**Kick-off: driverless reach truck for long and heavy crates**

A group of machine-building plants wants to retire the manned forklifts that feed its assembly stands. Its aisles leave no room to swing round. We will build 30 trucks a year.

**Load**
- 1500 kg at 750 mm from the fork heel, at full reach. The truck's own weight must give at least 1.5 times the tipping moment.
- 900 kg at 1200 mm, for two pallets in line.
- Pallets 800 mm wide must draw in between the legs.
- Set down on stands 1.5 m high. Forks rise at 100 mm/s or faster. Reach at least 750 mm.
- Fork carriage to ISO 2328 class 3, for the plants' own attachments.

**Travel**
- Forward, sideways and turning on the spot, at 35 m/min or more, laden, on ramps of 4%.
- Old floors: up to 15 mm out of level under one wheel, with all wheels still driving.
- Stops within 10 mm of its mark.
- ISO 3691-4 applies.

**Room**
- With the mast drawn in, at most 4.8 m long, 2.55 m wide over everything and 2.8 m high. Pipes hang at 3.6 m over the stands.
- At most 4 t unladen, for the floor slabs.

**Power**
- 48 V, with 12 kW of installed motors. Two hours' work between charges.
- The plants' charger arm is 400 mm wide and 90 mm high. It enters 280 mm deep from the truck's right, its middle 950 mm above the floor, and presses upward.

**Money**
- Works cost up to 90,000 euros, and new tooling up to 15,000 euros in all.

We have our own machine shop, plate shop, welding, paint and electronics benches. Regular suppliers do castings, forgings, extrusions, plastic and rubber mouldings, gears, springs, heat treatment, plating, circuit boards, hydraulics and drives.

---

**What the load does to the truck**

At full reach the fork face stands 343 mm ahead of the front axle, so the rated load acts at 1093 mm. It tips with 1500 × 9.81 × 1.093 = 16.1 kN·m. The pallet pair gives 900 × 9.81 × 1.543 = 13.6 kN·m, so the short, heavy crate governs. The truck must answer with 24.1 kN·m.

I budget 3.2 t. Adding up the groups gives nearer 3.6 t, and I use that for wheel loads. Two steel blocks of 360 x 480 x 125 mm, 170 kg each, sit against the tail plate, 2.1 m behind the front axle. They supply 7.0 kN·m. About 0.6 t stays on the rear wheels, so each front wheel carries about (5.1 − 0.6) / 2 = 2.25 t, or 22 kN.

**Sideways with four motors**

Steered drive units could also travel sideways, but each corner then needs a second servo axis and a slewing bearing: eight axes instead of four. The cost aim settles it. I take four Mecanum wheels, each with eight rollers at 45°.

Each wheel has a 2 kW, 6.4 N·m motor and a 120:1 reducer, which give about 690 N·m. Four wheels push with 4 × 690 / 0.254 = 10.9 kN. A 4% ramp takes 5100 × 9.81 × 0.04 = 2.0 kN, and rolling at an assumed 3% takes 1.5 kN. At 3000 rpm the truck travels 25 × π × 0.508 = 39.9 m/min.

A straight reducer and motor would need about 150 + 230 = 380 mm inside the drive plate, where the leg offers 276 mm. The truck would grow to 2.52 m over its stop buttons, which leaves 17 mm a side under the limit for leads and clearance. Right-angle reducers let the front motors lie along the legs and the rear ones stand up through the deck.

**A wheel that carries 22 kN on rubber**

The wheel is 508 mm across. A polyurethane rubber tread, 25 mm thick in the middle and 11 mm at the ends, is moulded on a ductile iron core. The core is hollow, wider inside than at its necks, so it is sand cast round a core. At 960 rollers a year a pattern and a mould pay, and they take the tooling money.

The side plates are 7075 aluminium, milled and indexed for the slanted axles. They stand 7 mm off the floor before the tread is pressed. I estimate that the tread sinks 3.1 mm with the mast out, at up to 10 MPa, which leaves about 4 mm.

The bearing housing reaches into the hollow wheel drum. The outer taper bearing, 65 x 100 mm, therefore straddles the wheel's middle and takes most of the load directly.

**Four wheels on an old floor**

A rigid chassis would lift a wheel over a 15 mm hollow and lose its thrust. The rear axle therefore rocks on a 50 mm pin, by 0.6° each way. The hollow needs atan(15 / 1970) = 0.44°. The pin is a bought load cell. It reads what is left on the rear wheels, and the safety controller stops lifting and reaching out before the truck tips.

**Legs round an open well**

The chassis is a U of welded plate with a well 1020 mm wide. The reach stops leave 863 mm clear, so an 800 mm pallet passes with 31 mm each side. Each front wheel twists its leg. The inner wall, a 25 mm drive plate, the deck and a tie at 380 mm close the leg to a tube there. Behind it, the deck's service hatch has 50 mm corners and welded ledges along its long edges.

**Reaching out**

The mast carriage runs on four rollers in two channels, 174 mm deep with 18 mm walls. The load alone puts 14.7 × 1438 / 500 / 2 = 21 kN on each front roller. Bronze pads take side thrust. The stroke is 850 mm. On a ramp the 2.6 t of mast and load need 1.0 kN plus friction; the 50/30 cylinder is rated at 5 kN. It shares the lift's pump, which saves another drive.

**Lifting under the pipes**

A direct cylinder would need about 1600 mm of stroke to set a pallet on a 1.5 m stand. Closed, it would stand about 70 + 180 + 1600 = 1850 mm high, a metre above the fork carriage, which would then have to hang from a tall frame. Open, it would end 150 mm under the pipes. I use 850 mm of stroke and two leaf chains that double it. A fixed mast with only a carriage would also reach the height and save about 250 kg. Its rod end and sheaves would then stand 915 mm out of the barrel without a guide. The inner mast guides them, and I accept its weight.

The cylinder lifts 2 × (1500 + 430) + 250 = 4110 kg, or 40.3 kN. A 63 mm bore needs 129 bar for that before friction, and the relief opens at 175 bar. One cylinder in the middle is enough, since no driver has to look past it. The load bends each rail with about 7.8 kN·m; 7.8 × 10⁶ / 197,000 = 40 MPa.

**Plate, saw and few tools**

At 30 trucks a year, a casting for a leg would swallow the tooling money. Chassis and mast parts are laser-cut S355 and S235 plate and sawn channel, welded. Hub seats and pad tracks are milled after welding, because welding distorts them. The cabinet is bent 2 mm DC01 sheet over a tube frame. Shafts and housings are turned.

Forks, motors, reducers, cylinders, chains, bearings, battery, sensors and most controls are bought. The board that switches valves, lamps and fans is our own.

**Eyes, leads and hoses**

Seven safety scanners guard the truck: two in the rear corners and five looking out under the skirt. Two floor cameras read position codes. The navigation scanner's window starts at 2432 mm, just over the lowered mast at 2406 mm. That sets the post's height.

Lines to the mast roll in an energy chain of 100 mm radius; the lift hose may bend to 85 mm. Leg cables enter through sealed slots in the deck. Fork sensor cables run over pulleys on the inner mast.

**Assembly and service**

The chassis is welded, machined and painted. The rear axle, with its hubs and reducers on, goes in from below and is pinned. The front hubs, all motors and the wheels follow, then the reach carriage and the ballast, and the mast is lowered on as one unit. Leg equipment, panel and pump come next, then cabinet, post, battery and doors. Gull-wing doors open both sides, and the battery rolls out through the left one. Leg drives lie under screwed covers.

**Check against the memo**

*Load.* 1500 kg at 750 mm is met by the drives and cylinders as worked above. Tipping is to be tested; I estimate a factor of 1.65 at 3.6 t. At the budgeted 3.2 t, with the same centre of gravity, it would be 1.65 × 3.2 / 3.6 = 1.47, just short. So the first truck is weighed before its tipping test, and if it comes out under 3.3 t, the ballast blocks are cut 150 mm thick instead of 125 mm. The 68 kg more, 2.03 m behind the front axle, add 1.35 kN·m, and the factor at 3.2 t becomes 1.47 + 1.35 / 16.1 = 1.55. 900 kg at 1200 mm is met, with the smaller moment. Pallet width is met, with the forks set closer together than drawn. The forks' undersides rise to 1706 mm, so the 1.5 m stands are met. The pump's 12 L/min moves the 63 mm piston at 64 mm/s and the forks at 128 mm/s; I count on 120 mm/s after leakage, so the 100 mm/s asked is met. Reach is met at 850 mm. The carriage has class 3 lips, 508 mm high, and a notch in the middle of its upper bar, without which an attachment could creep sideways along the lips. The notch is 19 mm wide and 15 mm deep, and takes metal only from the 16 mm lip. Both sizes are my assumption and must be checked against the standard's table before release; until then the carriage is met only in part.

*Travel.* Directions are met by the layout, speed at 39.9 m/min against 35, and ramp thrust as worked. The uneven floor is met. Stopping within 10 mm and ISO 3691-4 are to be tested. The standard also needs a risk assessment and the performance levels of the safety functions, which must be worked out before release.

*Room.* Drawn in, the truck is 4.35 m long with its rear fittings, 2.31 m wide over the stop buttons and 2.51 m high; the raised mast reaches 3.23 m. The limits are 4.8, 2.55, 2.8 and 3.6 m, so all are met. Mass, at most 4 t, is met at 3.2 t budgeted, and still met at 3.6 t.

*Power.* 48 V and 12 kW are met: four 2 kW motors and a 4 kW pump. The 9.6 kWh battery allows 4.8 kW on average for two hours; to be tested. The charger arm is met by a pocket 480 x 134 x 310 mm, with 110 mm clear under its contacts.

*Money.* Not costed. Suppliers' prices and our shop hours must be added up against the 90,000 euros, and pattern and mould against the 15,000, before the design is released. Four like drives, flat plate, bought units and tooling kept to the rollers help with both.

*Weak spots.* Loads further out must be lighter. The tipping trip lies an estimated 0.9 kN from the rated reading. At 3.2 t with the thicker blocks it would be only 0.3 kN: the rated load would leave 5.1 kN on the rear wheels, and the trip would lie at 4.8 kN. The pin's error, 0.5% of 30 kN, takes 0.15 kN of that, which leaves little for a swaying load. So 150 mm is then the least thickness, and the first truck's weighing and load test decide whether the blocks must be thicker still. Tread pressure and a raised mast in the scanner's view limit the truck to creep speed with the mast up or out. The hatch corners, at an estimated 110 MPa, need strain gauges on the first truck.

design.py (build123d, millimetres) builds the pieces and their assembly, and ends with product, the parts list, where each made piece names the folder of its shop programs. Its other words: bodies: what moves as one, the first standing still; joins: how the copies of a body hold; joints: a tree, each at 0 in the pose drawn; stops: copies that meet at the end of a range; loops: pins that close a linkage; couples: gears, screws, belts and cables; rolls: how it runs on the floor; cables: drawn only; order: each copy with the way it comes from, and how far; show: about six seconds of the product at work; along: threaded on before the wire is fixed; carries: the load of its use; yearly: how many are made in a year; spec: the ratings, loads, sizes and flows of such a product; drives: what moves each axis; tools: tool points with their payload; tolerances: datums, sizes and fits that matter, by piece. Part 1 of 6:

FILE: design.py
"""Reach forklift AGV for 1500 kg on four Mecanum wheels. X runs from the rear axle to the fork tips, Y to the left, Z up."""

import math

from build123d import *


# ---------------------------------------------------------------- sizes: chassis
HALF = 1115  # half the width
WELL = 510  # half the width of the well between the legs
TAIL_X, WELL_X, SEAM_X, NOSE_X = -445, 405, 460, 2118
TAIL_BEVEL, NOSE_BEVEL = 115, 98
SKIRT_Z, LEG_Z, DECK_Z = 88, 575, 610
SKIN, WALL, FLOOR, TAIL_T, PIVOT_T, DRIVE_T = 6, 8, 6, 10, 12, 25  # plate thicknesses
LEG_TOP, BODY_TOP = LEG_Z - SKIN, DECK_Z - WALL  # undersides of the decks
INSIDE = HALF - SKIN
TAIL_HALF = 800  # where the rear sides meet the rear plate
ARCH_R, ARCH_Z = 275, 245
NOTCH_X, NOTCH_Y, NOTCH_Z = -340, 840, (315, 440)  # for the safety scanners
SCANNER_AT, SCANNER_SCREWS = (-342, 945), (-25, 25)
LOW_SCANNER_Z, LOW_SCANNER_OUT = 143, 48  # five more scanners hang from this height and look out under the skirt; from their wall to their axis
NOSE_SCANNER_Y = 700
SIDE_SCANNER, SIDE_SCANNER_WINDOW = (870, 980), (100, 130)  # midway between the wheels and in their track, it looks along the outer faces of both
LEG_TIE_Z = 380  # closes the front of each leg to a box
CONDUIT, CONDUIT_WALL, CONDUIT_L, CONDUIT_Y, REAR_CONDUIT_X = 25, 2, 470, 1012, -180  # keep the sensor cables off the wheels
DECK_RIB_H = 100
MOTOR_WINDOW, MOTOR_HOOD, MOTOR_WINDOW_Y, MOTOR_HOOD_LIP = (144, 220), (160, 236, 60), 685, 24  # the rear motors stand through the deck
WELL_WINDOW = (672, 822, 330, 480)
BULKHEAD_X = 1420  # front face
HATCH_X, HATCH_L, HATCH_Y = 610, 400, (625, 1000)
HATCH_R = 50  # the leg's twist passes round these corners
LEDGE_W = 40
HATCH_SCREWS_X, HATCH_SCREW_IN = (-150, 150), 11
DECK_HOLES = [(x, y) for x in (1510, 1950) for y in (700, 928)]
LEG_EYE = (2005, 1015)
LEG_BOSS_D, ROOF_BOSS_D, BOSS_H = 90, 56, 40  # under the eye bolts
GUARD_X, GUARD_Y, GUARD_W, GUARD_H, GUARD_T = 1294, 990, 220, 40, 4
GUARD_NOTCH = (50, 16)  # at the ends of its walls, under the floor: the side scanner's beam passes there
CAMERA_SCREWS = (-32, 32)
RANGE_SENSORS = [(-214, 515), (527, 500), (1228, 500), (1928, 500)]
RANGE_CUT, RANGE_SCREWS = (30, 54), (38, 70)
LEG_STOP, STOP_PLATE, STOP_SCREWS = (1460, 500), (66, 86, 3), (54, 74)
BUTTON_HOLE = 22.3
BALLAST_Y, BALLAST_Z, BALLAST_SIZE, BALLAST_SCREWS = 320, 340, (360, 480, 125), (260, 380)  # the counterweight
CHARGE_D, POWER_D, TRUNK_D, SIGNAL_D, FORK_CABLE_D, COAX_D, HOSE_D, HOSE_R = 18, 14, 10, 6, 5, 5, 14, 85  # the hoses are EN 857 1SC DN8, and bend to this radius
CABLE_SLOT, CABLE_SLOT_SIZE = (235, 600), (30, 124)  # through the rear deck
SLOT_LINES = {  # outward along it
    "feedback": (-48, SIGNAL_D), "motor": (-25, POWER_D), "power": (0, POWER_D), "logic": (14, SIGNAL_D), "trunk": (26, TRUNK_D), "scanner": (48, SIGNAL_D),
}
REACH_SLOT, REACH_SLOT_SIZE = (200, -477), (26, 50)  # likewise, for the lines to the mast
REACH_LINES = {"hose": (11, HOSE_D), "trunk": (-4, TRUNK_D), "safety": (-14, SIGNAL_D)}
SENSOR_EYES_Y = (43, -68)  # for the cables of the tail scanner and the axle's load pin
HOSE_HOLE, HOSE_HOLE_SIZE, HOSE_PITCH = (-335, -38), (50, 26), 22
DECK_EYE, ROOF_CABLE_EYE, POST_EYE = 20, 32, 30  # holes for grommets
CABLE_Z = 520  # height of the runs under the decks

# ---------------------------------------------------------------- sizes: wheels and their drives (z along the axle, outward from the wheel's middle)
WHEELBASE, WHEEL_R, WHEEL_Y = 1735, 254, 985
PLATE_D, PLATE_IN, PLATE_OUT, PLATE_BORE = 494, 90, 130, 130
RING_R, RING_W, RING_DEEP = 187, 4, 2
PLATE_PCD, PLATE_SINK, HUB_PCD = 156, 11, 100
SCREW_PHASE = {1: 0, -1: 22.5}  # from a roller to the next screw, by the wheel's hand
ROLLERS, ROLLER_SKEW = 8, 45
ROLLER_AT, ROLLER_HALF = 198, 130  # radius of the roller axes and half their length; the barrels pass their neighbours by 5
LUG_IN, LUG_OUT, POCKET_FLOOR = 131, 160, 133  # along a roller axis
POCKET_R, NUT_POCKET_R, LUG_BOSS_D = 46, 19, 28
POCKET_MOUTH, POCKET_STEP = 53, 112  # the pocket is wider round the barrel than round its end
NUT_ANGLE = 77
CORE_END_D, CORE_MID_D, CORE_BORE, CORE_NECK = 52, 62, 36, 32  # leaves 25 of tread in the middle and 11 at the ends; the neck centres the spacer
CORE_HOLLOW = (CORE_NECK, 44, 100)  # ends, middle and half the length
ROLLER_BEARING, ROLLER_CUP_W = (20, 42, 15), 12  # 32004 X, back to back
SPACER_D, SPACER_BORE, SPACER_NOSE = 30, 21, (26, 5)  # its noses clear the cages
AXLE_D, AXLE_HOLE = 19.98, 20.25
PACK_SHIM = 1  # between each cone and its lug: a pair is picked from 0.5 to 1.5 to fill the gap that is measured
ROLLER_NUT = (24, 16, 34.5, 2.4)  # DIN 6923 M16: flats, height, flange and its edge; tightened to 80 N m, which clamps lugs, shims, cones and spacer with 28 kN
DOWEL, DOWEL_FIT, DOWEL_ANGLE = (8, 20), 0.02, 22.5  # clocks each plate on the drum, midway between two screws
AXLE_SHOULDER, AXLE_RELIEF, AXLE_END = 154, 158, 178
DRUM_D, DRUM_HALF, DRUM_WEB, PILOT_D = 180, 93, 20, 60
DRUM_PLAY = 0.14  # in the plates' registers
SHAFT_FLANGE_D, SHAFT_FLANGE_Z = 124, 45
SEAL = (100, 115, 9)  # the outer cone passes through it
TAPER, OUTER_TAPER = (55, 100, 22.75), (65, 100, 23)  # 30211 inboard, 32013 X outboard
ABUTMENT, SHAFT_FILLET = (86, 8), 5  # a ring behind the outer cone bridges the fillet, through which the wheel's whole moment passes
TAPER_TIGHT, RING_TIGHT, BUSH_TIGHT, REGISTER_PLAY = 0.04, 0.02, 0.05, 0.05  # interference of the bearing rings and bushes; play of a spigot in its plate
CONE_TIGHT, SET_CONE_TIGHT = 0.02, 0.01  # m6 under the outer cone, k6 under the one that the nut sets
OUTER_CUP_Z, INNER_CUP_Z = -4, -155
NOSE_Z, FLANGE_Z, MOUNT_Z, SPIGOT_Z = 41, -150, -168, -178  # steps of the hub housing
HOUSING_D, HOUSING_FLANGE_D, HOUSING_BORE, DRIVE_PCD = 124, 186, 90, 160
DRIVE_Y = WHEEL_Y + MOUNT_Z - DRIVE_T  # inner face of the drive plates
SHAFT_D, SHAFT_THREAD_Z, SHAFT_STEP_Z, SHAFT_END_Z, OUTPUT_WEB = 45, -174, -192, -300, 10
HUB_NUT, HUB_NUT_PITCH = (75, 67, 13), 2  # KMK 11: outside, face and width
HUB_SHIM = 3  # peeled to the gap between the shaft's end and the reducer's web
KEY, KEY_Z, KEY_DEEP = (14, 9, 100), -244, 5.5  # DIN 6885 A
REDUCER_W, REDUCER_NECK, REDUCER_SPIGOT, RATIO = 150, 170, 8, 120
MOTOR_SQUARE, MOTOR_PCD, MOTOR_SPIGOT = 130, 145, 110
MOTOR_Y = DRIVE_Y - REDUCER_W / 2
BEAM_HALF, BEAM_Z = 130, (140, 350)  # rear axle
ROCK = 0.6  # degrees each way
PIVOT_D, BUSH_D, BUSH_L, BUSH_FLANGE = 50, 60, 40, 4
PIVOT_PLAY = 0.07  # an e8 pin in bushes whose E7 bores close to H8 as they are pressed in
TUBE_D, TUBE_HALF = 80, 141
PIVOT_X, PIVOT_PCD = 145.5, 74
RIB_Y, RIB_T, RIB_Z = 100, 10, (225, 480)  # ribs behind the pivot walls: their lower edge there and at the far end

# ---------------------------------------------------------------- sizes: reach carriage and mast
REACH, LIFT = 850, 850  # the forks rise twice the inner mast's stroke
RAIL_D, RAIL_W, RAIL_T = 174, 60, 18  # channel for mast and reach
RAIL_STEP = 66  # from the back of a channel to the plate whose rollers run in it
TRACK_Z, TRACK_END = 210, 2105  # reach channels
MAST_ROLLER = (55, 137.4, 32)  # ordered with its outer ring ground to suit the channel
STUB_SPIGOT, STUB_SEAT, STUB_THREAD, PAD_T, PAD_D = 24, 32, 20, 7.5, 70
PAD_TRACK_W, PAD_TRACK_DEEP = 110, 1.5  # milled along the web of each channel after welding, so that a pair lies parallel
RAIL_WEB = RAIL_T - PAD_TRACK_DEEP
JIG_HOLE, JIG_OUT = 6.6, 62  # beside the track: screws hold a channel in the welding jig and on the mill
CHANNEL_JIG_X, OUTER_JIG_Z, INNER_JIG_Z = (520, 1250, 2060), (200, 480), (280, 1250, 2250)
SIDE_PLAY, ROLLER_SHIM = 0.3, 3  # the play between pads and tracks is set by a pack of 1 to 5 behind each roller
REACH_SHIM = 2.5  # leaves 1.3 of play between the reach channels, which stand on two open legs
STUB_COLLAR = RAIL_STEP - RAIL_WEB - ROLLER_SHIM - MAST_ROLLER[2] - PAD_T - SIDE_PLAY / 2
CHEEK_T, CHEEK_X = 20, (1295, 1965)
CHEEK_Y = WELL - RAIL_STEP  # outer face
REACH_ROLLERS_X = (1390, 1890)
FOOT_X, FOOT_Z, FOOT_T = 1520, 70, 25  # the mast's foot: rear face, top of its plate, thickness
CROSS_T, CROSS_Z = 15, 130
FOOT_SCREWS = [(y, z) for y in (-340, 340) for z in (180, 265)]
RAM_Z, RAM_PIN_D, RAM_EYE_W, LUG_T, LUG_REACH = 410, 24, 30, 15, 40  # reach cylinder
RAM_BASE_X, RAM_ROD_X = TAIL_X + TAIL_T + LUG_REACH, FOOT_X - CROSS_T - LUG_REACH
BUFFER_L = CHEEK_X[0] - REACH - WELL_X
REACH_STOP = (40, 62, 100)  # the lower fork bar passes 11 clear of it
STOP_BOLTS_Z, STOP_SINK = (-28, 28), 18
REACH_TIE_Z = (752, 900)
ENERGY_CHAIN, ENERGY_CHAIN_R, ENERGY_CHAIN_D = (54, 35), 100, 33  # it lies on the right reach channel
CHAIN_END_L, CHAIN_END_SCREWS, CHAIN_END_EAR = 60, (-15, 15), 30  # its end brackets
FIXED_END_X, MOVING_END_X, CHAIN_BEND_X = 860, 1660, 1860
CHAIN_LOW_Z = TRACK_Z + RAIL_D / 2 + ENERGY_CHAIN[1] / 2
CHAIN_HIGH_Z = CHAIN_LOW_Z + 2 * ENERGY_CHAIN_R
REACH_SWITCHES, REACH_SWITCH_Z = (480, 1820), 318
REACH_WIRE = (230, 300)  # y and z of the draw wire
WIRE_SCREWS = (-38, 38)
TRUNNION, TRUNNION_D = (1678, 983), 60
BLOCK_X, BLOCK_Z, BLOCK_T, BLOCK_SCREWS_X, BLOCK_SINK = (1605, 1757), (933, 1042), 35, (1624, 1736), 19
BLOCK_BEVELS = (2, 5)  # along its lower and its upper edges
TENON_X, TENON_H, MORTISE_W = (1660, 1700), 10, 29  # on each cheek, inside its block: it takes the mast's forward pull
OUTER_X, OUTER_Y, OUTER_TOP = 1646, 410, 2406  # rear face, back of the web, top
INNER_X, INNER_Y, INNER_Z = 1675, OUTER_Y - RAIL_STEP, (85, 2380)
INNER_ROLLERS_Z = (175, 1400)
RAIL_HOLES = [(1692, 1404), (1708, 1457), (1692, 1510)]
LEFT_HOLES_UP, HEAD_HOLES_UP = 93, 809  # the right rail's three holes stand higher in the left rail, and again in the right top bracket
TIE_T = 12
MID_TIE_X, MID_TIE_Z, MID_GUSSET_TOP = 1566, (790, 1000), 1125
ANCHOR_T, ANCHOR_HALF, ANCHOR_SCREWS_Y = 25, 215, (-120, -35, 35, 120)
HEAD_X, HEAD_Z = 1500, (2252, 2390)  # top tie of the outer mast
INNER_HEAD_X, INNER_HEAD_Z = 1533, 2222
HEAD_WINDOW, ARM_WINDOW = (1596, 1674, 2295, 2345), (1602, 1644, 2302, 2353)
HEAD_HOLES = [(1669, 2381), (1669, 2361), (1595, 2359)]
DUCT, DUCT_WALL, DUCT_Y, DUCT_Z = 35, 2, 388, (MID_GUSSET_TOP + 5, 2230)  # behind the left outer rail, for the mast switch's cable
HEAD_SWITCH_SCREWS = [(1560, 2352), (1665, 2372)]
JACK_X, JACK_D, JACK_ROD_D, JACK_TOP = 1660, 76, 45, 1400  # lift cylinder
HOSE_Z, JACK_TURN = 190, 60  # height of the cylinder's port, and its turn to the right
YOKE_Z, YOKE_T = 1465, 20  # the inner mast's middle tie
CROSSHEAD = (70, 110, 120)
SHEAVE_Z, SHEAVE_D, SHEAVE_W, SHEAVE_SEAT_D, SHEAVE_GROOVE = 1565, 140, 31, 109, 24
SHEAVE_BEARING, SHEAVE_SHIM, CIRCLIP_T = (35, 72, 27), 2.5, 1.5  # 3207-2RS
SHEAVE_Y = CROSSHEAD[1] / 2 + 2 * SHEAVE_SHIM  # inner face of a bearing
CIRCLIP_Y, SHEAVE_PIN_HALF = SHEAVE_Y + SHEAVE_BEARING[2], 93
CHAIN_D = 15
CHAIN_Y, CHAIN_R = CIRCLIP_Y - SHEAVE_W / 2, (SHEAVE_SEAT_D + CHAIN_D) / 2
LIFT_WIRE, LIFT_SWITCH = (1622, -165), (1620, 175)
STIFFENER, STIFFENER_WALL, STIFFENER_Y = 35, 4, 322
STIFFENER_LOW, STIFFENER_HIGH, STIFFENER_VENT_Z, SHORT_VENT_Z = (300, 2085), (2184, 2340), 2000, 2222
DOUBLER_T, DOUBLERS = 3, {"Stiffener doubler": (1585, 110), "Lower stiffener doubler": (892, 170)}  # on the outside of each long stiffener: middle and length
RAIL_SCREW = (305, 2360)  # y and z, in the front of the left inner rail
PULLEY, PULLEY_R, PULLEY_Y = (1860, 2149), 24, INNER_Y + 10
CLIP_Z, CLIP_Y = 1000, 371  # where a fork cable is fast to the outer rail
MAST_BOX = (1410, -250)  # junction box on the reach carriage
BOX_SCREWS = (-68, 68)

# ---------------------------------------------------------------- sizes: fork carriage and forks
CATCH_HEAD = 24  # ISO 4762 M16
CARRIER_Y = INNER_Y - RAIL_STEP  # outer face of the carriage's side plates
CARRIER_ROLLERS_Z = (190, 615)
CARRIER_DROP, CARRIER_OVERRUN = 5, 25  # the chains hold it this far off its seat, and the piston ends this far before its catch
CARRIER_STOP = (1704, YOKE_Z - LIFT - CARRIER_OVERRUN - CATCH_HEAD / 2)
BAR_X, BAR_T, BAR_H, BAR_HALF = 1988, 40, 100, 420
FORK_Y, FORK_W, FORK_T, FORK_Z, FORK_TOP = 349, 125, 50, 6, 702
BAR_RISE, BAR_SPAN = 76, 508  # ISO 2328 class 3A carriage: its lower edge over the fork's underside, and its height
BAR_TOP = FORK_Z + BAR_RISE + BAR_SPAN
LIP_W, LIP_H, LIP_ANGLE = 21.5, 16, 20  # ISO 2328 class 3
LIP_TOP = LIP_W - LIP_H * math.tan(math.radians(LIP_ANGLE))
FORK_BACK = BAR_X + BAR_T
LOAD_CENTRE = 750  # from the face of the shank
HOOK_PLAY, HOOK_LIFT = 0.3, 0.8  # behind the upper lip, and under the lower one
FORK_TIP, FORK_TAPER, TIP_T, TIP_FLAT, HEEL_R, NOSE_R = 4735, 4025, 15, 150, 60, 60
FORK_SET = 0.5  # degrees up from the heel, so that own weight and roller play bring the empty blades level and off the floor
NOTCH_PITCH, NOTCH_W, NOTCH_DEEP = 70, 13, 12  # for the fork's lock screw
MIDDLE_NOTCH = (19, 15)  # width and depth; it locates an attachment, and stays within the lip
LOCK_SCREW_L, LOCK_THREAD = 120, 24
END_STOP_T, END_STOP_UP, END_STOP_SCREWS_Z = 8, 25, (-40, -80)  # on each end of the upper bar
TIP_SCREWS_X = (4612, 4650)
CHAIN_BAR_Z = 215
CABLE_ARM_Z = BAR_TOP - 35
CABLE_POST = (1936, 1968, 1980, 687, 699)  # its head's rear end, its stem, and its head's underside and top
FORK_GROOVE, GROOVE_TOP, GROOVE_R = 7, 380, 70  # the tip sensor's cable is potted in the fork's side, midway through its thickness, where bending doesn't stress it
TIP_POCKET_X, TIP_POCKET_D, TIP_BORE_ANGLE = 4597, 14, 30  # from the groove a slanting bore leads it to a pocket that the sensor covers

# ---------------------------------------------------------------- sizes: cabinet and post
SHEET = 2
HEM_Z, SHOULDER_Z, ROOF_Z = 614, 1420, 1615
WING_X, WING_IN, ROOF_FRONT, SHOULDER_IN, ROOF_BEVEL = 578, 680, 451, 232, 78
SIDE_FRONT = 455  # where the side turns into the front bevel
DOOR_Y, DOOR_GAP = 795, 4
HINGES_X, HINGE_Z, HINGE_SCREWS = (-270, 22, 314), ROOF_Z + 6, (20, 18)
DOOR_SWING = 73
VENT_Y, VENT_Z, VENT, FAN_SCREWS = 215, 1448, (150, 140), 164
WING_HOLES_Y, WING_HOLES_Z = 600, (918, 1070)
FRONT_WINDOW, FRONT_SLOT = (410, 490, 1580, 1606), (482, 496, 1475, 1552)  # y and z, on each side; the fans' air leaves by them
LAMP_X, LAMP_BACK_X, LAMP_Z, LAMP_DEEP, LAMP_AT = -252, -385, (1137, 1310), 88, (1072, 1263)
CHARGE_X, CHARGE_Z, CHARGE_DEEP = (-200, 280), (892, 1026), 310
CHARGE_SCREWS = [(-40, 930), (120, 930)]
HATCH_RIGHT, HATCH_LEFT = (40, 1165, 477, 196), (-26, 1126, 297, 196)  # middle x and z, width, height
HATCH_RIM, HATCH_FRAME_T = 9, 4
LATCHES_X, LATCH_Z, LATCH, LATCH_CUT, LATCH_STUDS, LATCH_THROW = (-179, 339), 805, (126, 72), (96, 56), (-56, 56), 18
KEEPER_Y, KEEPER_TOP, KEEPER_T, KEEPER_SCREWS = 1088, 793, 6, (-18, 18)
DOOR_BUTTON = (-128, 1297)
STRUT_LOW, STRUT_HIGH, STRUT_PAD = (750, 955), (845, 1385), (80, 160, 12)  # y and z of the gas springs' pins
STRUT_WALLS = {1: WING_X - SHEET, -1: TAIL_X + SHEET}  # a spring lies along the front wall, and one along the rear wall
TUBE, TUBE_WALL, UPRIGHT_FOOT = 50, 4, (130, 70, 15)  # cabinet frame, which also carries the rear lifting eyes
BRACE, BRACE_WALL, BRACE_ANGLE, BRACE_GAP = 40, 3, 32, 26  # its knee braces: their lean, and from the rail's middle to their axes
ROOF_SEAL = 6  # under the gap between roof and door
ROOF_RAIL, ROOF_BEAM = (80, 50, 6), (50, 38, 5)  # angle and channel
RAIL_IN_Y = DOOR_Y - DOOR_GAP / 2 - ROOF_RAIL[0]
UPRIGHT_OUT, UPRIGHT_Y = 299, RAIL_IN_Y + ROOF_RAIL[2] + TUBE / 2
UPRIGHTS_X = (HINGES_X[1] - UPRIGHT_OUT, HINGES_X[1] + UPRIGHT_OUT)
UPRIGHT_SCREWS = (-45, 45)  # fore and aft
BACK_POST, BACK_POST_WALL, BACK_POST_TOP = 40, 3, 1530  # three stiffen the cabinet's back, and the outer two carry the rear gas springs
BACK_POSTS_Y = [k * (STRUT_LOW[0] - (STRUT_PAD[0] + BACK_POST) / 2) for k in (-1, 0, 1)]
BACK_POST_X = TAIL_X + SHEET + BACK_POST / 2
SILL_T, SILL_SCREWS_Y = 10, (-750, -600, -330, -60, 60, 330, 600, 750)  # they stand on a bar along its hem, which is screwed to the deck
BACK_FITTINGS, BACK_FITTINGS_Z = {"Key switch": 340, "Mode selector": 260, "Pendant socket": 180}, 1250  # on the cabinet's back
KEY_SWITCHES, KEY_NOTCH = ("Key switch", "Mode selector"), (3.2, 12.95)  # the notch keeps each from turning in its hole
ANTENNA_Y = 400  # on the slope over it
ROOF_EYE = (-330, 748)
POST_X, POST_D, POST_HALF, POST_T, TRAY_T = -172, 78, 150, 3, 5
POST_FOOT, POST_BOLTS = (188, 360, 10), (148, 240)
POST_Z, POST_KNEE, POST_TOP, POST_BEVEL, POST_WEB_Y = ROOF_Z + POST_FOOT[2], 2257, 2300, 43, 80
POST_WINDOWS = [(1672, 1796), (1838, 2216)]
POST_SCREWS = [(y, z) for y in (-135, 135) for z in (1868, 2064)]
POST_CABLE_Y, POST_CABLE_Z, HEAD_CABLE_X = 114, POST_TOP - 50, POST_X - 4
HOOD_X, HOOD_HALF, HOOD_KNEE, HOOD_TOP, HOOD_LEAN, HOOD_RAKE = (-320, -127), 100, 2346, 2435, 18, 14
HOOD_SLOTS, HOOD_SLOT_X, HOOD_SLOT_PITCH = 5, -284, 23
HOOD_SCREWS_X, HOOD_SCREW_Z = (-234, -212), 2331
LIDAR_X, LIDAR_SCREWS, LIDAR_SPACER = -223, (80, 112), 40
LIDAR_Z = POST_TOP + TRAY_T + LIDAR_SPACER

# ---------------------------------------------------------------- sizes: electrics and hydraulics
PANEL_X, PANEL_HALF, PANEL_TOP, PANEL_T, PANEL_FLANGE = 320, 560, 1330, 5, 55
PANEL_FEET_Y = (-450, -150, 150, 450)
UNIT_SIZES = {  # width, height and depth of each case; its two ears stand above and below
    "Servo drive": (130, 170, 70), "Pump controller": (150, 170, 70), "Main fuse": (100, 50, 40), "Main contactor": (100, 80, 70),
    "Power distributor": (300, 80, 50), "Converter": (160, 100, 45), "Navigation computer": (200, 130, 60), "Safety controller": (180, 100, 75), "Buzzer": (50, 50, 35),
    "Precharge unit": (100, 60, 45), "Charge contactor": (100, 80, 70),
}
EAR = 8  # from a case to its screw
PANEL_UNITS = [  # y and z
    ("Servo drive", 460, 800), ("Servo drive", -460, 800), ("Pump controller", -260, 800), ("Precharge unit", 270, 910),
    ("Main fuse", 440, 1040), ("Main contactor", 270, 1040), ("Power distributor", -10, 1040), ("Charge contactor", -250, 1040), ("Converter", -410, 1040),
    ("Navigation computer", 390, 1220), ("Safety controller", 130, 1220), ("Buzzer", -440, 1220),
]
BOARD, BOARD_SCREWS, BOARD_AT, STANDOFF = (140, 100, 1.6), (130, 90), (-190, 1220), 10
BOARD_PLUGS = {  # place on the board and number of poles
    "supply": (-52, 38, 2), "bus": (-30, 38, 3), "reach encoder": (-4, 38, 4), "mast": (36, 38, 7), "valve supply": (-58, -5, 2),
    "valves": (-44, -38, 5), "left lamp": (-18, -38, 2), "left fan": (-1, -38, 2), "right fan": (16, -38, 2), "right lamp": (33, -38, 2), "buzzer": (50, -38, 2),
}
BATTERY, BATTERY_Y, BATTERY_Z = (270, 860, 290), 430, 680  # it rolls out through the left door, over the motor's hood, on to a trolley
BATTERY_WHEEL, BATTERY_WHEELS = (60, 28), (220, 740)  # diameter and width; track and wheelbase
RUNNER, RUNNER_Y = (50, 38, 5), (0, 1105)  # channel
BATTERY_STOP, BATTERY_STOP_T, BATTERY_STOP_FOOT, BATTERY_SCREWS, BATTERY_SCREW_Z = (140, 55, 115), 6, 35, (-45, 45), 705
PACK_AT, PACK_FEET, PACK_MOUNT = (-170, -325), (230, 400), 30
BRACKET_X, BRACKET_Y, BRACKET_W, BRACKET_TOP, BRACKET_FEET = 760, 730, 280, 490, (-100, 100)
LEG_DRIVE, LEG_BOX = (-20, 365), (0, 220)  # on that bracket: along it, and height

# ---------------------------------------------------------------- modelling aids
X, Y, Z = Vector(1, 0, 0), Vector(0, 1, 0), Vector(0, 0, 1)
CUT = Mode.SUBTRACT
STANDING = (Align.CENTER, Align.CENTER, Align.MIN)
PITCH = {3: 0.5, 4: 0.7, 5: 0.8, 6: 1, 8: 1.25, 10: 1.5, 12: 1.75, 16: 2, 24: 3}  # ISO coarse threads
CLEAR = {3: 3.4, 4: 4.5, 5: 5.5, 6: 6.6, 8: 9, 10: 11, 12: 13.5, 16: 17.5, 24: 26}  # ISO 273 medium
SINK = 2.24  # ISO 10642 head, in thread diameters


def facing(at, way):
    """A place whose Z points along way."""
    return Plane(Vector(at), z_dir=Vector(way)).location


def point(frame, at):
    return (frame * Pos(*at)).position


def heading(frame, way):
    return point(frame, way) - frame.position


def grid(width, height, x=0, y=0):
    return [(x + i * width / 2, y + j * height / 2) for i in (-1, 1) for j in (-1, 1)]


def ring(diameter, count, start=0):
    turns = [math.radians(start + 360 * k / count) for k in range(count)]
    return [(diameter / 2 * math.cos(a), diameter / 2 * math.sin(a)) for a in turns]


def block(x0, x1, y0, y1, z0, z1, mode=Mode.ADD):
    with Locations(((x0 + x1) / 2, (y0 + y1) / 2, (z0 + z1) / 2)):
        Box(abs(x1 - x0), abs(y1 - y0), abs(z1 - z0), mode=mode)


def rods(diameter, starts, way, length, mode=Mode.ADD):
    with Locations(*[facing(start, way) for start in starts]):
        Cylinder(diameter / 2, length, align=STANDING, mode=mode)


def drill(diameter, mouths, way, depth):
    rods(diameter, mouths, way, depth, CUT)


def tap_blind(size, mouths, way, depth):
    """A tapped hole, with the tap drill three pitches deeper and its 118 degree point."""
    core, floor = size - PITCH[size], depth + 3 * PITCH[size]
    drill(size, mouths, way, depth)
    drill(core, mouths, way, floor)
    with Locations(*[facing(Vector(mouth) + way * floor, way) for mouth in mouths]):
        Cone(core / 2, 0, 0.3 * core, align=STANDING, mode=CUT)


def countersink(size, mouths, way, depth):
    with Locations(*[facing(mouth, -way) for mouth in mouths]):
        CounterSinkHole(CLEAR[size] / 2, SINK * size / 2, depth, 90)


def contour(*corners, mode=Mode.ADD):
    """A polygon in the current sketch; a third number rounds that corner."""
    face = Face(Wire.make_polygon([corner[:2] for corner in corners]))
    for x, y, *radius in corners:
        if radius:
            face = face.fillet_2d(radius[0], [face.vertices().sort_by_distance((x, y, 0))[0]])
    add(face, mode=mode)


def symmetric(*half):
    """Corners on the right of the middle line, and their mirror image."""
    return [*half, *[(-x, *rest) for x, *rest in reversed(half)]]


def window(x0, x1, y0, y1, radius):
    with Locations(((x0 + x1) / 2, (y0 + y1) / 2)):
        RectangleRounded(abs(x1 - x0), abs(y1 - y0), radius, mode=CUT)


def windows(width, height, radius, middles):
    with Locations(*middles):
        RectangleRounded(width, height, radius, mode=CUT)


def holes(diameter, middles):
    with Locations(*middles):
        Circle(diameter / 2, mode=CUT)


def strip(path, thickness, radius):
    """Section of a bent plate: the metal lies left of the path, and each bend has this inside radius."""
    points = [Vector(*p) for p in path]
    ways = [(b - a).normalized() for a, b in zip(points, points[1:])]
    near, far = [], []
    for k, point in enumerate(points):
        before, after = ways[max(k - 1, 0)], ways[min(k, len(ways) - 1)]
        inner = point + Z.cross(before + after) * (thickness / (1 + before.dot(after)))
        turn = before.cross(after).Z
        radii = [(), ()] if abs(turn) < 1e-9 else [(radius + thickness,), (radius,)][:: 1 if turn > 0 else -1]
        near.append((point.X, point.Y, *radii[0]))
        far.append((inner.X, inner.Y, *radii[1]))
    contour(*near, *reversed(far))


def folded(shell, names, folds, thickness, radius):
    """Sheet metal inside the named facets of a shell, whose corners run anticlockwise seen from outside.
    folds: the pairs of facets that a bend joins; every other shared edge is an open corner seam for welding."""
    corners = {name: [Vector(p) for p in points] for name, points in shell.items()}
    sides = {name: list(zip(points, points[1:] + points[:1])) for name, points in corners.items()}
    normal = {name: sum((a.cross(b) for a, b in pairs), Vector()).normalized() for name, pairs in sides.items()}
    tangents, solids = {}, []
    for name in names:
        lines = []
        for a, b in sides[name]:
            along = (b - a).normalized()
            inward, setback = normal[name].cross(along), 0
            other = next((n for n in shell if any(a == q and b == p for p, q in sides[n])), None)
            bent = (name, other) in folds or (other, name) in folds
            if other:
                half = math.tan(math.radians(normal[name].get_angle(normal[other])) / 2)
                outer = thickness if normal[other].dot(inward) < 0 else 0
                setback = (outer + radius * bent) * half + (0 if bent else 0.2 if other in names else 0.05)
            lines.append((a + inward * setback, along, inward, other if bent else None))
        points = [p + u * ((q - p).dot(n) / u.dot(n)) for (p, u, *_), (q, _, n, _) in zip(lines[-1:] + lines, lines)]
        tangents |= {(name, line[3]): (a, b) for line, a, b in zip(lines, points, points[1:] + points[:1])}
        solids.append(Solid.extrude(Face(Wire.make_polygon(points)), normal[name] * -thickness))
    for first, second in folds:
        (a, b), (c, d) = tangents[first, second], tangents[second, first]
        along, down = (b - a).normalized(), normal[first] * -thickness
        start, end = a + along * max(0, (d - a).dot(along)), b + along * min(0, (c - b).dot(along))
        convex = normal[first].cross(normal[second]).dot(along) > 0
        axis = Axis(start + normal[first] * (-radius - thickness if convex else radius), normal[first].cross(normal[second]))
        solids.append(Solid.revolve(Face(Wire.make_polygon([start, end, end + down, start + down])), normal[first].get_angle(normal[second]), axis))
    add(solids[0].fuse(*solids[1:], tol=1e-4))


def turned(*profile):
    """A solid of revolution about Z from (diameter, z) corners."""
    with BuildSketch(Plane.XZ) as section:
        Polygon(*[(d / 2, z) for d, z in profile], align=None)
    revolve(section.sketch, Axis.Z)


def mirrored(part):
    with BuildPart() as twin:
        add(part)
        mirror(about=Plane.XZ, mode=Mode.REPLACE)
    return twin.part


def rail_section():
    """The channel with its pad track, its back on the first axis and its flanges toward minus the second."""
    contour((0, 0), (RAIL_D, 0), (RAIL_D, -RAIL_W), (RAIL_D - RAIL_T, -RAIL_W), (RAIL_D - RAIL_T, -RAIL_T), (RAIL_T, -RAIL_T), (RAIL_T, -RAIL_W), (0, -RAIL_W))
    with Locations((RAIL_D / 2, -RAIL_T)):
        Rectangle(PAD_TRACK_W, 2 * PAD_TRACK_DEEP, mode=CUT)


def eye_boss(diameter):
    with BuildPart() as boss:
        turned((24, 0), (diameter, 0), (diameter, 1 - BOSS_H), (diameter - 2, -BOSS_H), (24, -BOSS_H))
    return boss.part


def square_tube(size, wall, length):
    with BuildPart() as tube:
        with BuildSketch():
            RectangleRounded(size, size, 2 * wall)
            RectangleRounded(size - 2 * wall, size - 2 * wall, wall, mode=CUT)
        extrude(amount=length)
    return tube.part


# ---------------------------------------------------------------- chassis
SIDE = Plane.XZ.offset(-HALF)  # sketches on the left side; they extrude inward
CABINET_PLAN = [(TAIL_X, HALF - TAIL_BEVEL), (TAIL_X + TAIL_BEVEL, HALF), (SIDE_FRONT, HALF), (WING_X, HALF - TAIL_BEVEL), (WING_X, WING_IN),
                (WELL_X, WING_IN - WING_X + WELL_X)]
DRIVE_BOLTS = ring(DRIVE_PCD, 8, 22.5)
HATCH_MID = sum(HATCH_Y) / 2
HATCH_HALF = (HATCH_Y[1] - HATCH_Y[0]) / 2
HATCHES_X = (HATCH_X + HATCH_L / 2, HATCH_X + 1.5 * HATCH_L)
BALLAST_BOLTS = grid(*BALLAST_SCREWS)
BATTERY_BOLTS = [(x, BATTERY_Y + end * (BATTERY[1] / 2 + BATTERY_STOP_FOOT)) for end in (-1, 1) for x in BATTERY_SCREWS]
MOTOR_HOOD_SCREWS = grid(MOTOR_HOOD[0] - 60, MOTOR_HOOD[1] + MOTOR_HOOD_LIP + 4)
PACK_BOLTS = grid(*PACK_FEET, *PACK_AT)
KEEPER_FOOT_Y = KEEPER_Y - 35
PANEL_FOOT_X = PANEL_X + 35
BRACKET_FOOT_Y = BRACKET_Y + 35


def side_openings(axle_x, sensors, mode=Mode.ADD):
    """Wheel arch, and the cut-outs and tapped holes of the range sensors."""
    with Locations((axle_x, ARCH_Z - ARCH_R)):
        SlotCenterToCenter(2 * ARCH_R, 2 * ARCH_R, 90, mode=mode)
    with Locations(*sensors):
        RectangleRounded(*RANGE_CUT, 3, mode=mode)
        with GridLocations(*RANGE_SCREWS, 2, 2):
            Circle(2, mode=mode)


def make_spine():
    """Inner wall of a leg, running through to the rear plate. The top of its notch stops the rear axle."""
    rear, stop = TAIL_X + TAIL_T, BEAM_Z[1] + (WELL + SKIN) * math.tan(math.radians(ROCK))
    with BuildPart() as spine:
        with BuildSketch(Plane.XZ):
            contour((rear, SKIRT_Z), (-PIVOT_X, SKIRT_Z), (-PIVOT_X, stop, 10), (PIVOT_X, stop, 10), (PIVOT_X, SKIRT_Z), (NOSE_X - SKIN, SKIRT_Z),
                    (NOSE_X - SKIN, LEG_TOP), (WELL_X, LEG_TOP), (WELL_X, BODY_TOP), (rear, BODY_TOP))
            window(*WELL_WINDOW, 6)
            holes(18.5, [(x, REACH_SWITCH_Z) for x in REACH_SWITCHES])
            holes(JIG_HOLE, [(x, TRACK_Z + side * JIG_OUT) for x in CHANNEL_JIG_X for side in (-1, 1)])
            holes(6, [(FIXED_END_X + x, CHAIN_LOW_Z + CHAIN_END_EAR) for x in CHAIN_END_SCREWS])
        extrude(amount=SKIN / 2, both=True)
    return spine.part


def make_well_wall():
    with BuildPart() as wall:
        with BuildSketch(Plane.YZ):
            contour(*symmetric((WELL, SKIRT_Z), (WELL, BODY_TOP)))
            holes(110, [(0, RAM_Z), (0, WHEEL_R)])  # reach cylinder; way in for the axle pin
            holes(8, [(side * (CHEEK_Y - CHEEK_T / 2), TRACK_Z) for side in (-1, 1)])
            holes(5, [(REACH_WIRE[0] + y, REACH_WIRE[1]) for y in WIRE_SCREWS])
            holes(DECK_EYE, [(REACH_WIRE[0], RAM_Z)])
            windows(*reversed(REACH_SLOT_SIZE), 10, [(REACH_SLOT[1], CHAIN_LOW_Z)])
        extrude(amount=-WALL)
    return wall.part


def make_pivot_wall():
    with BuildPart() as wall:
        with BuildSketch(Plane.YZ):
            contour(*symmetric((70, WHEEL_R - 70, 40), (WELL, 440), (WELL, BODY_TOP)))
            holes(110, [(0, RAM_Z + 5)])
            holes(PIVOT_D, [(0, WHEEL_R)])
            holes(8, [(y, WHEEL_R + z) for y, z in ring(PIVOT_PCD, 3, 90)])
        extrude(amount=PIVOT_T)
    return wall.part


def pivot_rib(far_x):
    """Carries the rear wheels' push from a pivot wall to the next wall."""
    near_x = math.copysign(PIVOT_X + PIVOT_T, far_x)
    with BuildPart() as rib:
        with BuildSketch(Plane.XZ):
            contour((near_x, RIB_Z[0]), (far_x, RIB_Z[1]), (far_x, BODY_TOP), (near_x, BODY_TOP))
        extrude(amount=RIB_T / 2, both=True)
    return rib.part


def make_front_pivot_rib():
    return pivot_rib(WELL_X - WALL)


def make_rear_pivot_rib():
    return pivot_rib(TAIL_X + TAIL_T)


def make_rear_plate():
    with BuildPart() as plate:
        with BuildSketch(Plane.YZ):
            contour(*symmetric((TAIL_HALF, SKIRT_Z), (TAIL_HALF, BODY_TOP)))
        extrude(amount=TAIL_T)
        countersink(12, [(0, side * BALLAST_Y + y, BALLAST_Z + z) for side in (-1, 1) for y, z in BALLAST_BOLTS], X, TAIL_T)
    return plate.part


def make_ballast():
    width, height, thick = BALLAST_SIZE
    with BuildPart() as ballast:
        with BuildSketch(Plane.YZ):
            RectangleRounded(width, height, 25)
        extrude(amount=thick)
        tap_blind(12, [(0, y, z) for y, z in BALLAST_BOLTS], X, 32)
    return ballast.part


def make_cylinder_lug():
    with BuildPart() as lug:
        with BuildSketch(Plane.XZ):
            contour((-LUG_REACH, -40), (32, -32, 25), (32, 32, 25), (-LUG_REACH, 40))
            holes(RAM_PIN_D + 0.2, [(0, 0)])
        extrude(amount=LUG_T / 2, both=True)
    return lug.part


def make_reach_channel():
    with BuildPart() as channel:
        with BuildSketch(Plane((WELL_X, 0, -RAIL_D / 2), x_dir=Z, z_dir=-X)):
            rail_section()
        extrude(amount=WELL_X - TRACK_END)
        drill(12, [(CHEEK_X[1] + REACH_STOP[0] / 2, -RAIL_T, z) for z in STOP_BOLTS_Z], Y, RAIL_T)
        drill(JIG_HOLE, [(x, 0, side * JIG_OUT) for x in CHANNEL_JIG_X for side in (-1, 1)], -Y, RAIL_T)
    return channel.part


def make_leg_root():
    with BuildPart() as wall:
        with BuildSketch(Plane.YZ):
            contour((WELL + SKIN, SKIRT_Z), (INSIDE, SKIRT_Z), (INSIDE, BODY_TOP), (WELL + SKIN, BODY_TOP))
            windows(130, 80, 25, [(CABLE_SLOT[1], CABLE_Z - 20)])
            window(730, 1020, 180, 510, 60)
        extrude(amount=SKIN / 2, both=True)
    return wall.part


def make_leg_bulkhead():
    with BuildPart() as wall:
        with BuildSketch(Plane.YZ):
            contour((WELL + SKIN, SKIRT_Z), (INSIDE, SKIRT_Z), (INSIDE, LEG_TOP), (WELL + SKIN, LEG_TOP))
            windows(146, 200, 20, [(MOTOR_Y, WHEEL_R + 15)])
            holes(50, [(CABLE_SLOT[1], CABLE_Z)])
            holes(30, [(CONDUIT_Y, LEG_STOP[1] + 10)])
            windows(CONDUIT - 2 * CONDUIT_WALL, 2 * (CONDUIT - CONDUIT_WALL), 4, [(CONDUIT_Y, LEG_TOP)])
        extrude(amount=SKIN / 2, both=True)
    return wall.part


def make_leg_floor():
    with BuildPart() as floor:
        with BuildSketch():
            contour((WELL_X, WELL + SKIN), (BULKHEAD_X - SKIN, WELL + SKIN), (BULKHEAD_X - SKIN, INSIDE), (WELL_X, INSIDE))
            windows(*SIDE_SCANNER_WINDOW, 10, [SIDE_SCANNER])
            holes(40, [(GUARD_X, GUARD_Y)])
            holes(CLEAR[5], [(GUARD_X + x, GUARD_Y) for x in CAMERA_SCREWS])
            holes(6, [(BRACKET_X + x, BRACKET_FOOT_Y) for x in BRACKET_FEET])
        extrude(amount=FLOOR / 2, both=True)
    return floor.part


def drive_seat(x):
    holes(HOUSING_D, [(x, WHEEL_R)])
    holes(CLEAR[12], [(x + u, WHEEL_R + v) for u, v in DRIVE_BOLTS])


def make_drive_plate():
    front = NOSE_X - SKIN
    with BuildPart() as plate:
        with BuildSketch(Plane.XZ):
            contour((BULKHEAD_X, 220), (WHEELBASE - 130, 130, 60), (WHEELBASE + 130, 130, 60), (front, 260), (front, LEG_TOP), (BULKHEAD_X, LEG_TOP))
            drive_seat(WHEELBASE)
        extrude(amount=DRIVE_T / 2, both=True)
    return plate.part


def make_leg_tie():
    """With spine, drive plate and deck it makes a tube, which takes the twist of the front wheel's load."""
    with BuildPart() as tie:
        with BuildSketch():
            contour((BULKHEAD_X, WELL + SKIN), (NOSE_X - SKIN, WELL + SKIN), (NOSE_X - SKIN, DRIVE_Y), (BULKHEAD_X, DRIVE_Y))
            holes(30, [(x, CABLE_SLOT[1]) for x in (REACH_SWITCHES[1], NOSE_X - SKIN - LOW_SCANNER_OUT)])
        extrude(amount=FLOOR / 2, both=True)
    return tie.part


def make_deck_rib():
    """Carries the pull of a rear upright to the spine and the side."""
    with BuildPart() as rib:
        with BuildSketch(Plane.YZ):
            contour((WELL + SKIN, BODY_TOP - DECK_RIB_H), (INSIDE, BODY_TOP - DECK_RIB_H), (INSIDE, BODY_TOP), (WELL + SKIN, BODY_TOP))
            holes(30, [(CABLE_SLOT[1] + 10, CABLE_Z + 40)])
        extrude(amount=WALL / 2, both=True)
    return rib.part


def make_wheel_conduit():
    return square_tube(CONDUIT, CONDUIT_WALL, CONDUIT_L)


def make_scanner_hanger():
    with BuildPart() as hanger:
        with BuildSketch():
            contour((-LOW_SCANNER_OUT, -45), (25, -45, 10), (25, 45, 10), (-LOW_SCANNER_OUT, 45))
            holes(CLEAR[5], [(0, y) for y in SCANNER_SCREWS])
        extrude(amount=SKIN)
    return hanger.part


def make_side_scanner_hanger():
    wall = INSIDE - SIDE_SCANNER[1]
    with BuildPart() as hanger:
        with BuildSketch():
            contour(*symmetric((30, -45, 10), (70, wall)))
            holes(CLEAR[5], [(0, y) for y in SCANNER_SCREWS])
        extrude(amount=SKIN)
    return hanger.part


def make_leg_side():
    with BuildPart() as side:
        with BuildSketch(Plane.XZ):
            contour((SEAM_X, SKIRT_Z), (NOSE_X - NOSE_BEVEL, SKIRT_Z), (NOSE_X - NOSE_BEVEL, LEG_TOP), (SEAM_X, LEG_TOP))
            side_openings(WHEELBASE, RANGE_SENSORS[1:], CUT)
            windows(40, 50, 5, [LEG_STOP])
            holes(4, grid(*STOP_SCREWS, *LEG_STOP))
        extrude(amount=SKIN / 2, both=True)
    return side.part


def make_leg_nose():
    seam = SKIN / 2  # the open corner that the weld fills
    with BuildPart() as nose:
        with BuildSketch():
            strip([(NOSE_X, WELL), (NOSE_X, HALF - NOSE_BEVEL), (NOSE_X - NOSE_BEVEL + seam, HALF - seam)], SKIN, 8)
        extrude(amount=(LEG_TOP - SKIRT_Z) / 2, both=True)
    return nose.part


def make_rear_side_left():
    with BuildPart() as side:
        with BuildSketch(Plane.XY.offset(SKIRT_Z)):
            strip([(SEAM_X, HALF), CABINET_PLAN[1], CABINET_PLAN[0], (TAIL_X, TAIL_HALF)], SKIN, 8)
        extrude(amount=BODY_TOP - SKIRT_Z)
        with BuildSketch(SIDE):
            side_openings(0, RANGE_SENSORS[:1])
        extrude(amount=SKIN, mode=CUT)
        with BuildSketch(Plane.XY.offset(NOTCH_Z[0])):  # the corner notch, cut square to both faces
            edge = NOTCH_X + HALF - CABINET_PLAN[1][0]
            contour((NOTCH_X - 20, edge + 20), (NOTCH_X + 60, edge - 60), (NOTCH_X, NOTCH_Y), (TAIL_X - 20, NOTCH_Y), (TAIL_X - 20, edge))
        extrude(amount=NOTCH_Z[1] - NOTCH_Z[0], mode=CUT)
    return side.part


def make_rear_side_right():
    return mirrored(make_rear_side_left())


def make_scanner_shelf():
    rear, bevel = TAIL_X + SKIN, TAIL_BEVEL - SKIN * (2 - math.sqrt(2))
    with BuildPart() as shelf:
        with BuildSketch():
            contour((rear, TAIL_HALF + 20), (-285, TAIL_HALF + 20, 10), (-285, INSIDE), (rear + bevel, INSIDE, 10), (rear, INSIDE - bevel, 10))
            holes(CLEAR[5], [(SCANNER_AT[0], SCANNER_AT[1] + y) for y in SCANNER_SCREWS])
        extrude(amount=SKIN / 2, both=True)
    return shelf.part


def make_leg_deck():
    with BuildPart() as deck:
        with BuildSketch():
            contour((WELL_X, WELL), (NOSE_X, WELL, 6), (NOSE_X, HALF - NOSE_BEVEL, 14), (NOSE_X - NOSE_BEVEL, HALF, 14), (SEAM_X, HALF), (SEAM_X, INSIDE),
                    (WELL_X, INSIDE))
            window(HATCH_X, HATCH_X + 2 * HATCH_L, *HATCH_Y, HATCH_R)
            holes(24.5, DECK_HOLES)
            holes(CLEAR[24], [LEG_EYE])
        extrude(amount=SKIN / 2, both=True)
    return deck.part


def make_cover_ledge():
    """Carries the covers and stiffens the hatch's edge from root to bulkhead. It is welded at its ends and along the edge away from the hatch."""
    front, half = BULKHEAD_X - SKIN, LEDGE_W / 2
    with BuildPart() as ledge:
        with BuildSketch():
            contour((WELL_X, -half), (front, -half), (front, half), (WELL_X, half))
            holes(6, [(x + u, HATCH_SCREW_IN) for x in HATCHES_X for u in HATCH_SCREWS_X])
        extrude(amount=SKIN / 2, both=True)
    return ledge.part


def cover_outline(end):
    """At this end its corners follow those of the hatch."""
    x, y = end * (HATCH_L / 2 - 1), HATCH_HALF - 1
    contour((-x, -y, 5), (x, -y, HATCH_R - 1), (x, y, HATCH_R - 1), (-x, y, 5))


def make_leg_cover():
    with BuildPart() as cover:
        with BuildSketch():
            cover_outline(-1)
            with Locations((15, 0)):
                SlotOverall(70, 14, mode=CUT)  # finger slot
        extrude(amount=-SKIN)
        countersink(6, [(x, side * (HATCH_HALF - HATCH_SCREW_IN), 0) for x in HATCH_SCREWS_X for side in (-1, 1)], -Z, SKIN)
    return cover.part


def make_motor_cover():
    with BuildPart() as cover:
        with BuildSketch():
            cover_outline(1)
        extrude(amount=-SKIN)
        countersink(6, [(x, side * (HATCH_HALF - HATCH_SCREW_IN), 0) for x in HATCH_SCREWS_X for side in (-1, 1)], -Z, SKIN)
    return cover.part


def make_leg_eye_boss():
    return eye_boss(LEG_BOSS_D)

def make_deck_step():
    """Closes the step between the leg deck and the rear deck."""
    path = [(WELL_X + 8, WING_IN - WING_X + WELL_X + 12), (WING_X - 2, WING_IN + 2), (WING_X - 2, HALF - TAIL_BEVEL - 1), (SEAM_X + 3, INSIDE - 4)]
    with BuildPart() as step:
        with BuildSketch():
            strip(path, SKIN, 8)
        extrude(amount=(BODY_TOP - LEG_Z) / 2, both=True)
    return step.part


def make_rear_deck():
    half = [(x, y, 14) for x, y in CABINET_PLAN[:-1]] + CABINET_PLAN[-1:]
    sides = (-1, 1)
    with BuildPart() as deck:
        with BuildSketch():
            contour(*half, *[(x, -y, *radius) for x, y, *radius in reversed(half)])
            windows(*MOTOR_WINDOW, 6, [(0, side * MOTOR_WINDOW_Y) for side in sides])
            holes(5, [(x, side * MOTOR_WINDOW_Y + y) for side in sides for x, y in MOTOR_HOOD_SCREWS])
            windows(*CABLE_SLOT_SIZE, 10, [(CABLE_SLOT[0], side * CABLE_SLOT[1]) for side in sides])
            windows(*REACH_SLOT_SIZE, 10, [REACH_SLOT])
            windows(*HOSE_HOLE_SIZE, 10, [HOSE_HOLE])
            holes(DECK_EYE, [(CABLE_SLOT[0], y) for y in (REACH_WIRE[0], *SENSOR_EYES_Y)])
            holes(8, [*BATTERY_BOLTS, *PACK_BOLTS, *[(PANEL_FOOT_X, y) for y in PANEL_FEET_Y]])
            holes(CLEAR[12], [(x + u, side * UPRIGHT_Y) for x in UPRIGHTS_X for side in sides for u in UPRIGHT_SCREWS])
            holes(8, [(BACK_POST_X, y) for y in SILL_SCREWS_Y])
            holes(8, [(x + u, side * KEEPER_FOOT_Y) for x in LATCHES_X for side in sides for u in KEEPER_SCREWS])
        extrude(amount=-WALL)
    return deck.part


def make_motor_hood():
    """Shuts the cabinet off from the wheel bay."""
    x, y, high = MOTOR_HOOD[0] / 2, MOTOR_HOOD[1] / 2, MOTOR_HOOD[2]
    (a, b, c, d), (e, f, g, h) = [at_height(z, (x, -y), (x, y), (-x, y), (-x, -y)) for z in (high, SHEET)]
    lip = [g, f, *at_height(SHEET, (x, y + MOTOR_HOOD_LIP), (-x, y + MOTOR_HOOD_LIP))]
    shell = {"top": [a, b, c, d], "front": [b, a, e, f], "rear": [d, c, g, h], "left": [c, b, f, g], "right": [a, d, h, e], "left lip": lip, "right lip": other_side(lip)}
    folds = [*[("top", wall) for wall in ("front", "rear", "left", "right")], ("left", "left lip"), ("right", "right lip")]
    with BuildPart() as hood:
        folded(shell, list(shell), folds, SHEET, SHEET)
        drill(CLEAR[5], [(u, v, 0) for u, v in MOTOR_HOOD_SCREWS], Z, SHEET)
    return hood.part


def make_camera_guard():
    half = GUARD_W / 2 - 5
    with BuildPart() as guard:
        with BuildSketch(Plane.XZ):
            strip([(-GUARD_W / 2, 0), (-GUARD_W / 2, -GUARD_H), (GUARD_W / 2, -GUARD_H), (GUARD_W / 2, 0)], GUARD_T, 5)
        extrude(amount=half, both=True)
        drill(145, [(0, 0, -GUARD_H)], Z, GUARD_T)
        for end in (-1, 1):
            block(-GUARD_W / 2, GUARD_W / 2, end * half, end * (half - GUARD_NOTCH[0]), -GUARD_NOTCH[1], 0, CUT)
    return guard.part


def make_stop_plate():
    with BuildPart() as plate:
        with BuildSketch():
            RectangleRounded(*STOP_PLATE[:2], 3)
            holes(BUTTON_HOLE, [(0, 0)])
            holes(CLEAR[4], grid(*STOP_SCREWS))
        extrude(amount=STOP_PLATE[2])
    return plate.part


def make_drive_bracket():
    """Carries the servo drive and the junction box in a leg."""
    ear = UNIT_SIZES["Servo drive"][1] / 2 + EAR
    with BuildPart() as bracket:
        with BuildSketch(Plane.YZ):
            strip([(0, BRACKET_TOP), (0, SKIRT_Z + FLOOR), (55, SKIRT_Z + FLOOR)], PANEL_T, PANEL_T)
        extrude(amount=BRACKET_W / 2, both=True)
        drill(CLEAR[6], [(x, BRACKET_FOOT_Y - BRACKET_Y, SKIRT_Z + FLOOR) for x in BRACKET_FEET], Z, PANEL_T)
        drill(5, [(side * LEG_DRIVE[0], 0, LEG_DRIVE[1] + z) for side in (-1, 1) for z in (-ear, ear)], Y, PANEL_T)
        drill(5, [(LEG_BOX[0] + x, 0, LEG_BOX[1]) for x in BOX_SCREWS], Y, PANEL_T)
    return bracket.part


# ---------------------------------------------------------------- rear axle
def make_axle_beam():
    low, high = BEAM_Z
    with BuildPart() as beam:
        with BuildSketch(Plane.XZ):
            strip([(-BEAM_HALF, high), (-BEAM_HALF, low), (BEAM_HALF, low), (BEAM_HALF, high)], SKIN, 8)
        extrude(amount=DRIVE_Y, both=True)
        drill(TUBE_D + 0.4, [(-BEAM_HALF, 0, WHEEL_R)], X, 2 * BEAM_HALF)
    return beam.part


def make_axle_end():
    with BuildPart() as plate:
        with BuildSketch(Plane.XZ):
            contour(*symmetric((BEAM_HALF + 10, BEAM_Z[0] - 10, 15), (BEAM_HALF + 10, BEAM_Z[1] + 15, 15)))
            drive_seat(0)
        extrude(amount=DRIVE_T / 2, both=True)
    return plate.part


def make_axle_tube():
    """Bored through after it is welded into the beam, so that both bushes are round and in line."""
    end = [(BUSH_D, TUBE_HALF - 1), (BUSH_D + 2, TUBE_HALF), (TUBE_D - 2, TUBE_HALF), (TUBE_D, TUBE_HALF - 1)]
    with BuildPart() as tube:
        turned(*end, *[(d, -z) for d, z in reversed(end)])
    return tube.part


# ---------------------------------------------------------------- Mecanum wheel and hub
def roller_place(k, hand):
    """Z along the roller's axis toward the outer plate, X radially outward."""
    return Rot(0, 0, 360 * k / ROLLERS) * Pos(ROLLER_AT, 0, 0) * Rot(-hand * ROLLER_SKEW, 0, 0)


DOWEL_DEEP = DOWEL[1] / 2 + 2


def dowel_hole(diameter, angle, z, way):
    """Reamed, with the drill's point beyond."""
    mouth = Vector(*ring(PLATE_PCD, 1, angle)[0], z)
    drill(diameter, [mouth], way, DOWEL_DEEP)
    with Locations(facing(mouth + way * DOWEL_DEEP, way)):
        Cone(diameter / 2, 0, 0.3 * diameter, align=STANDING, mode=CUT)
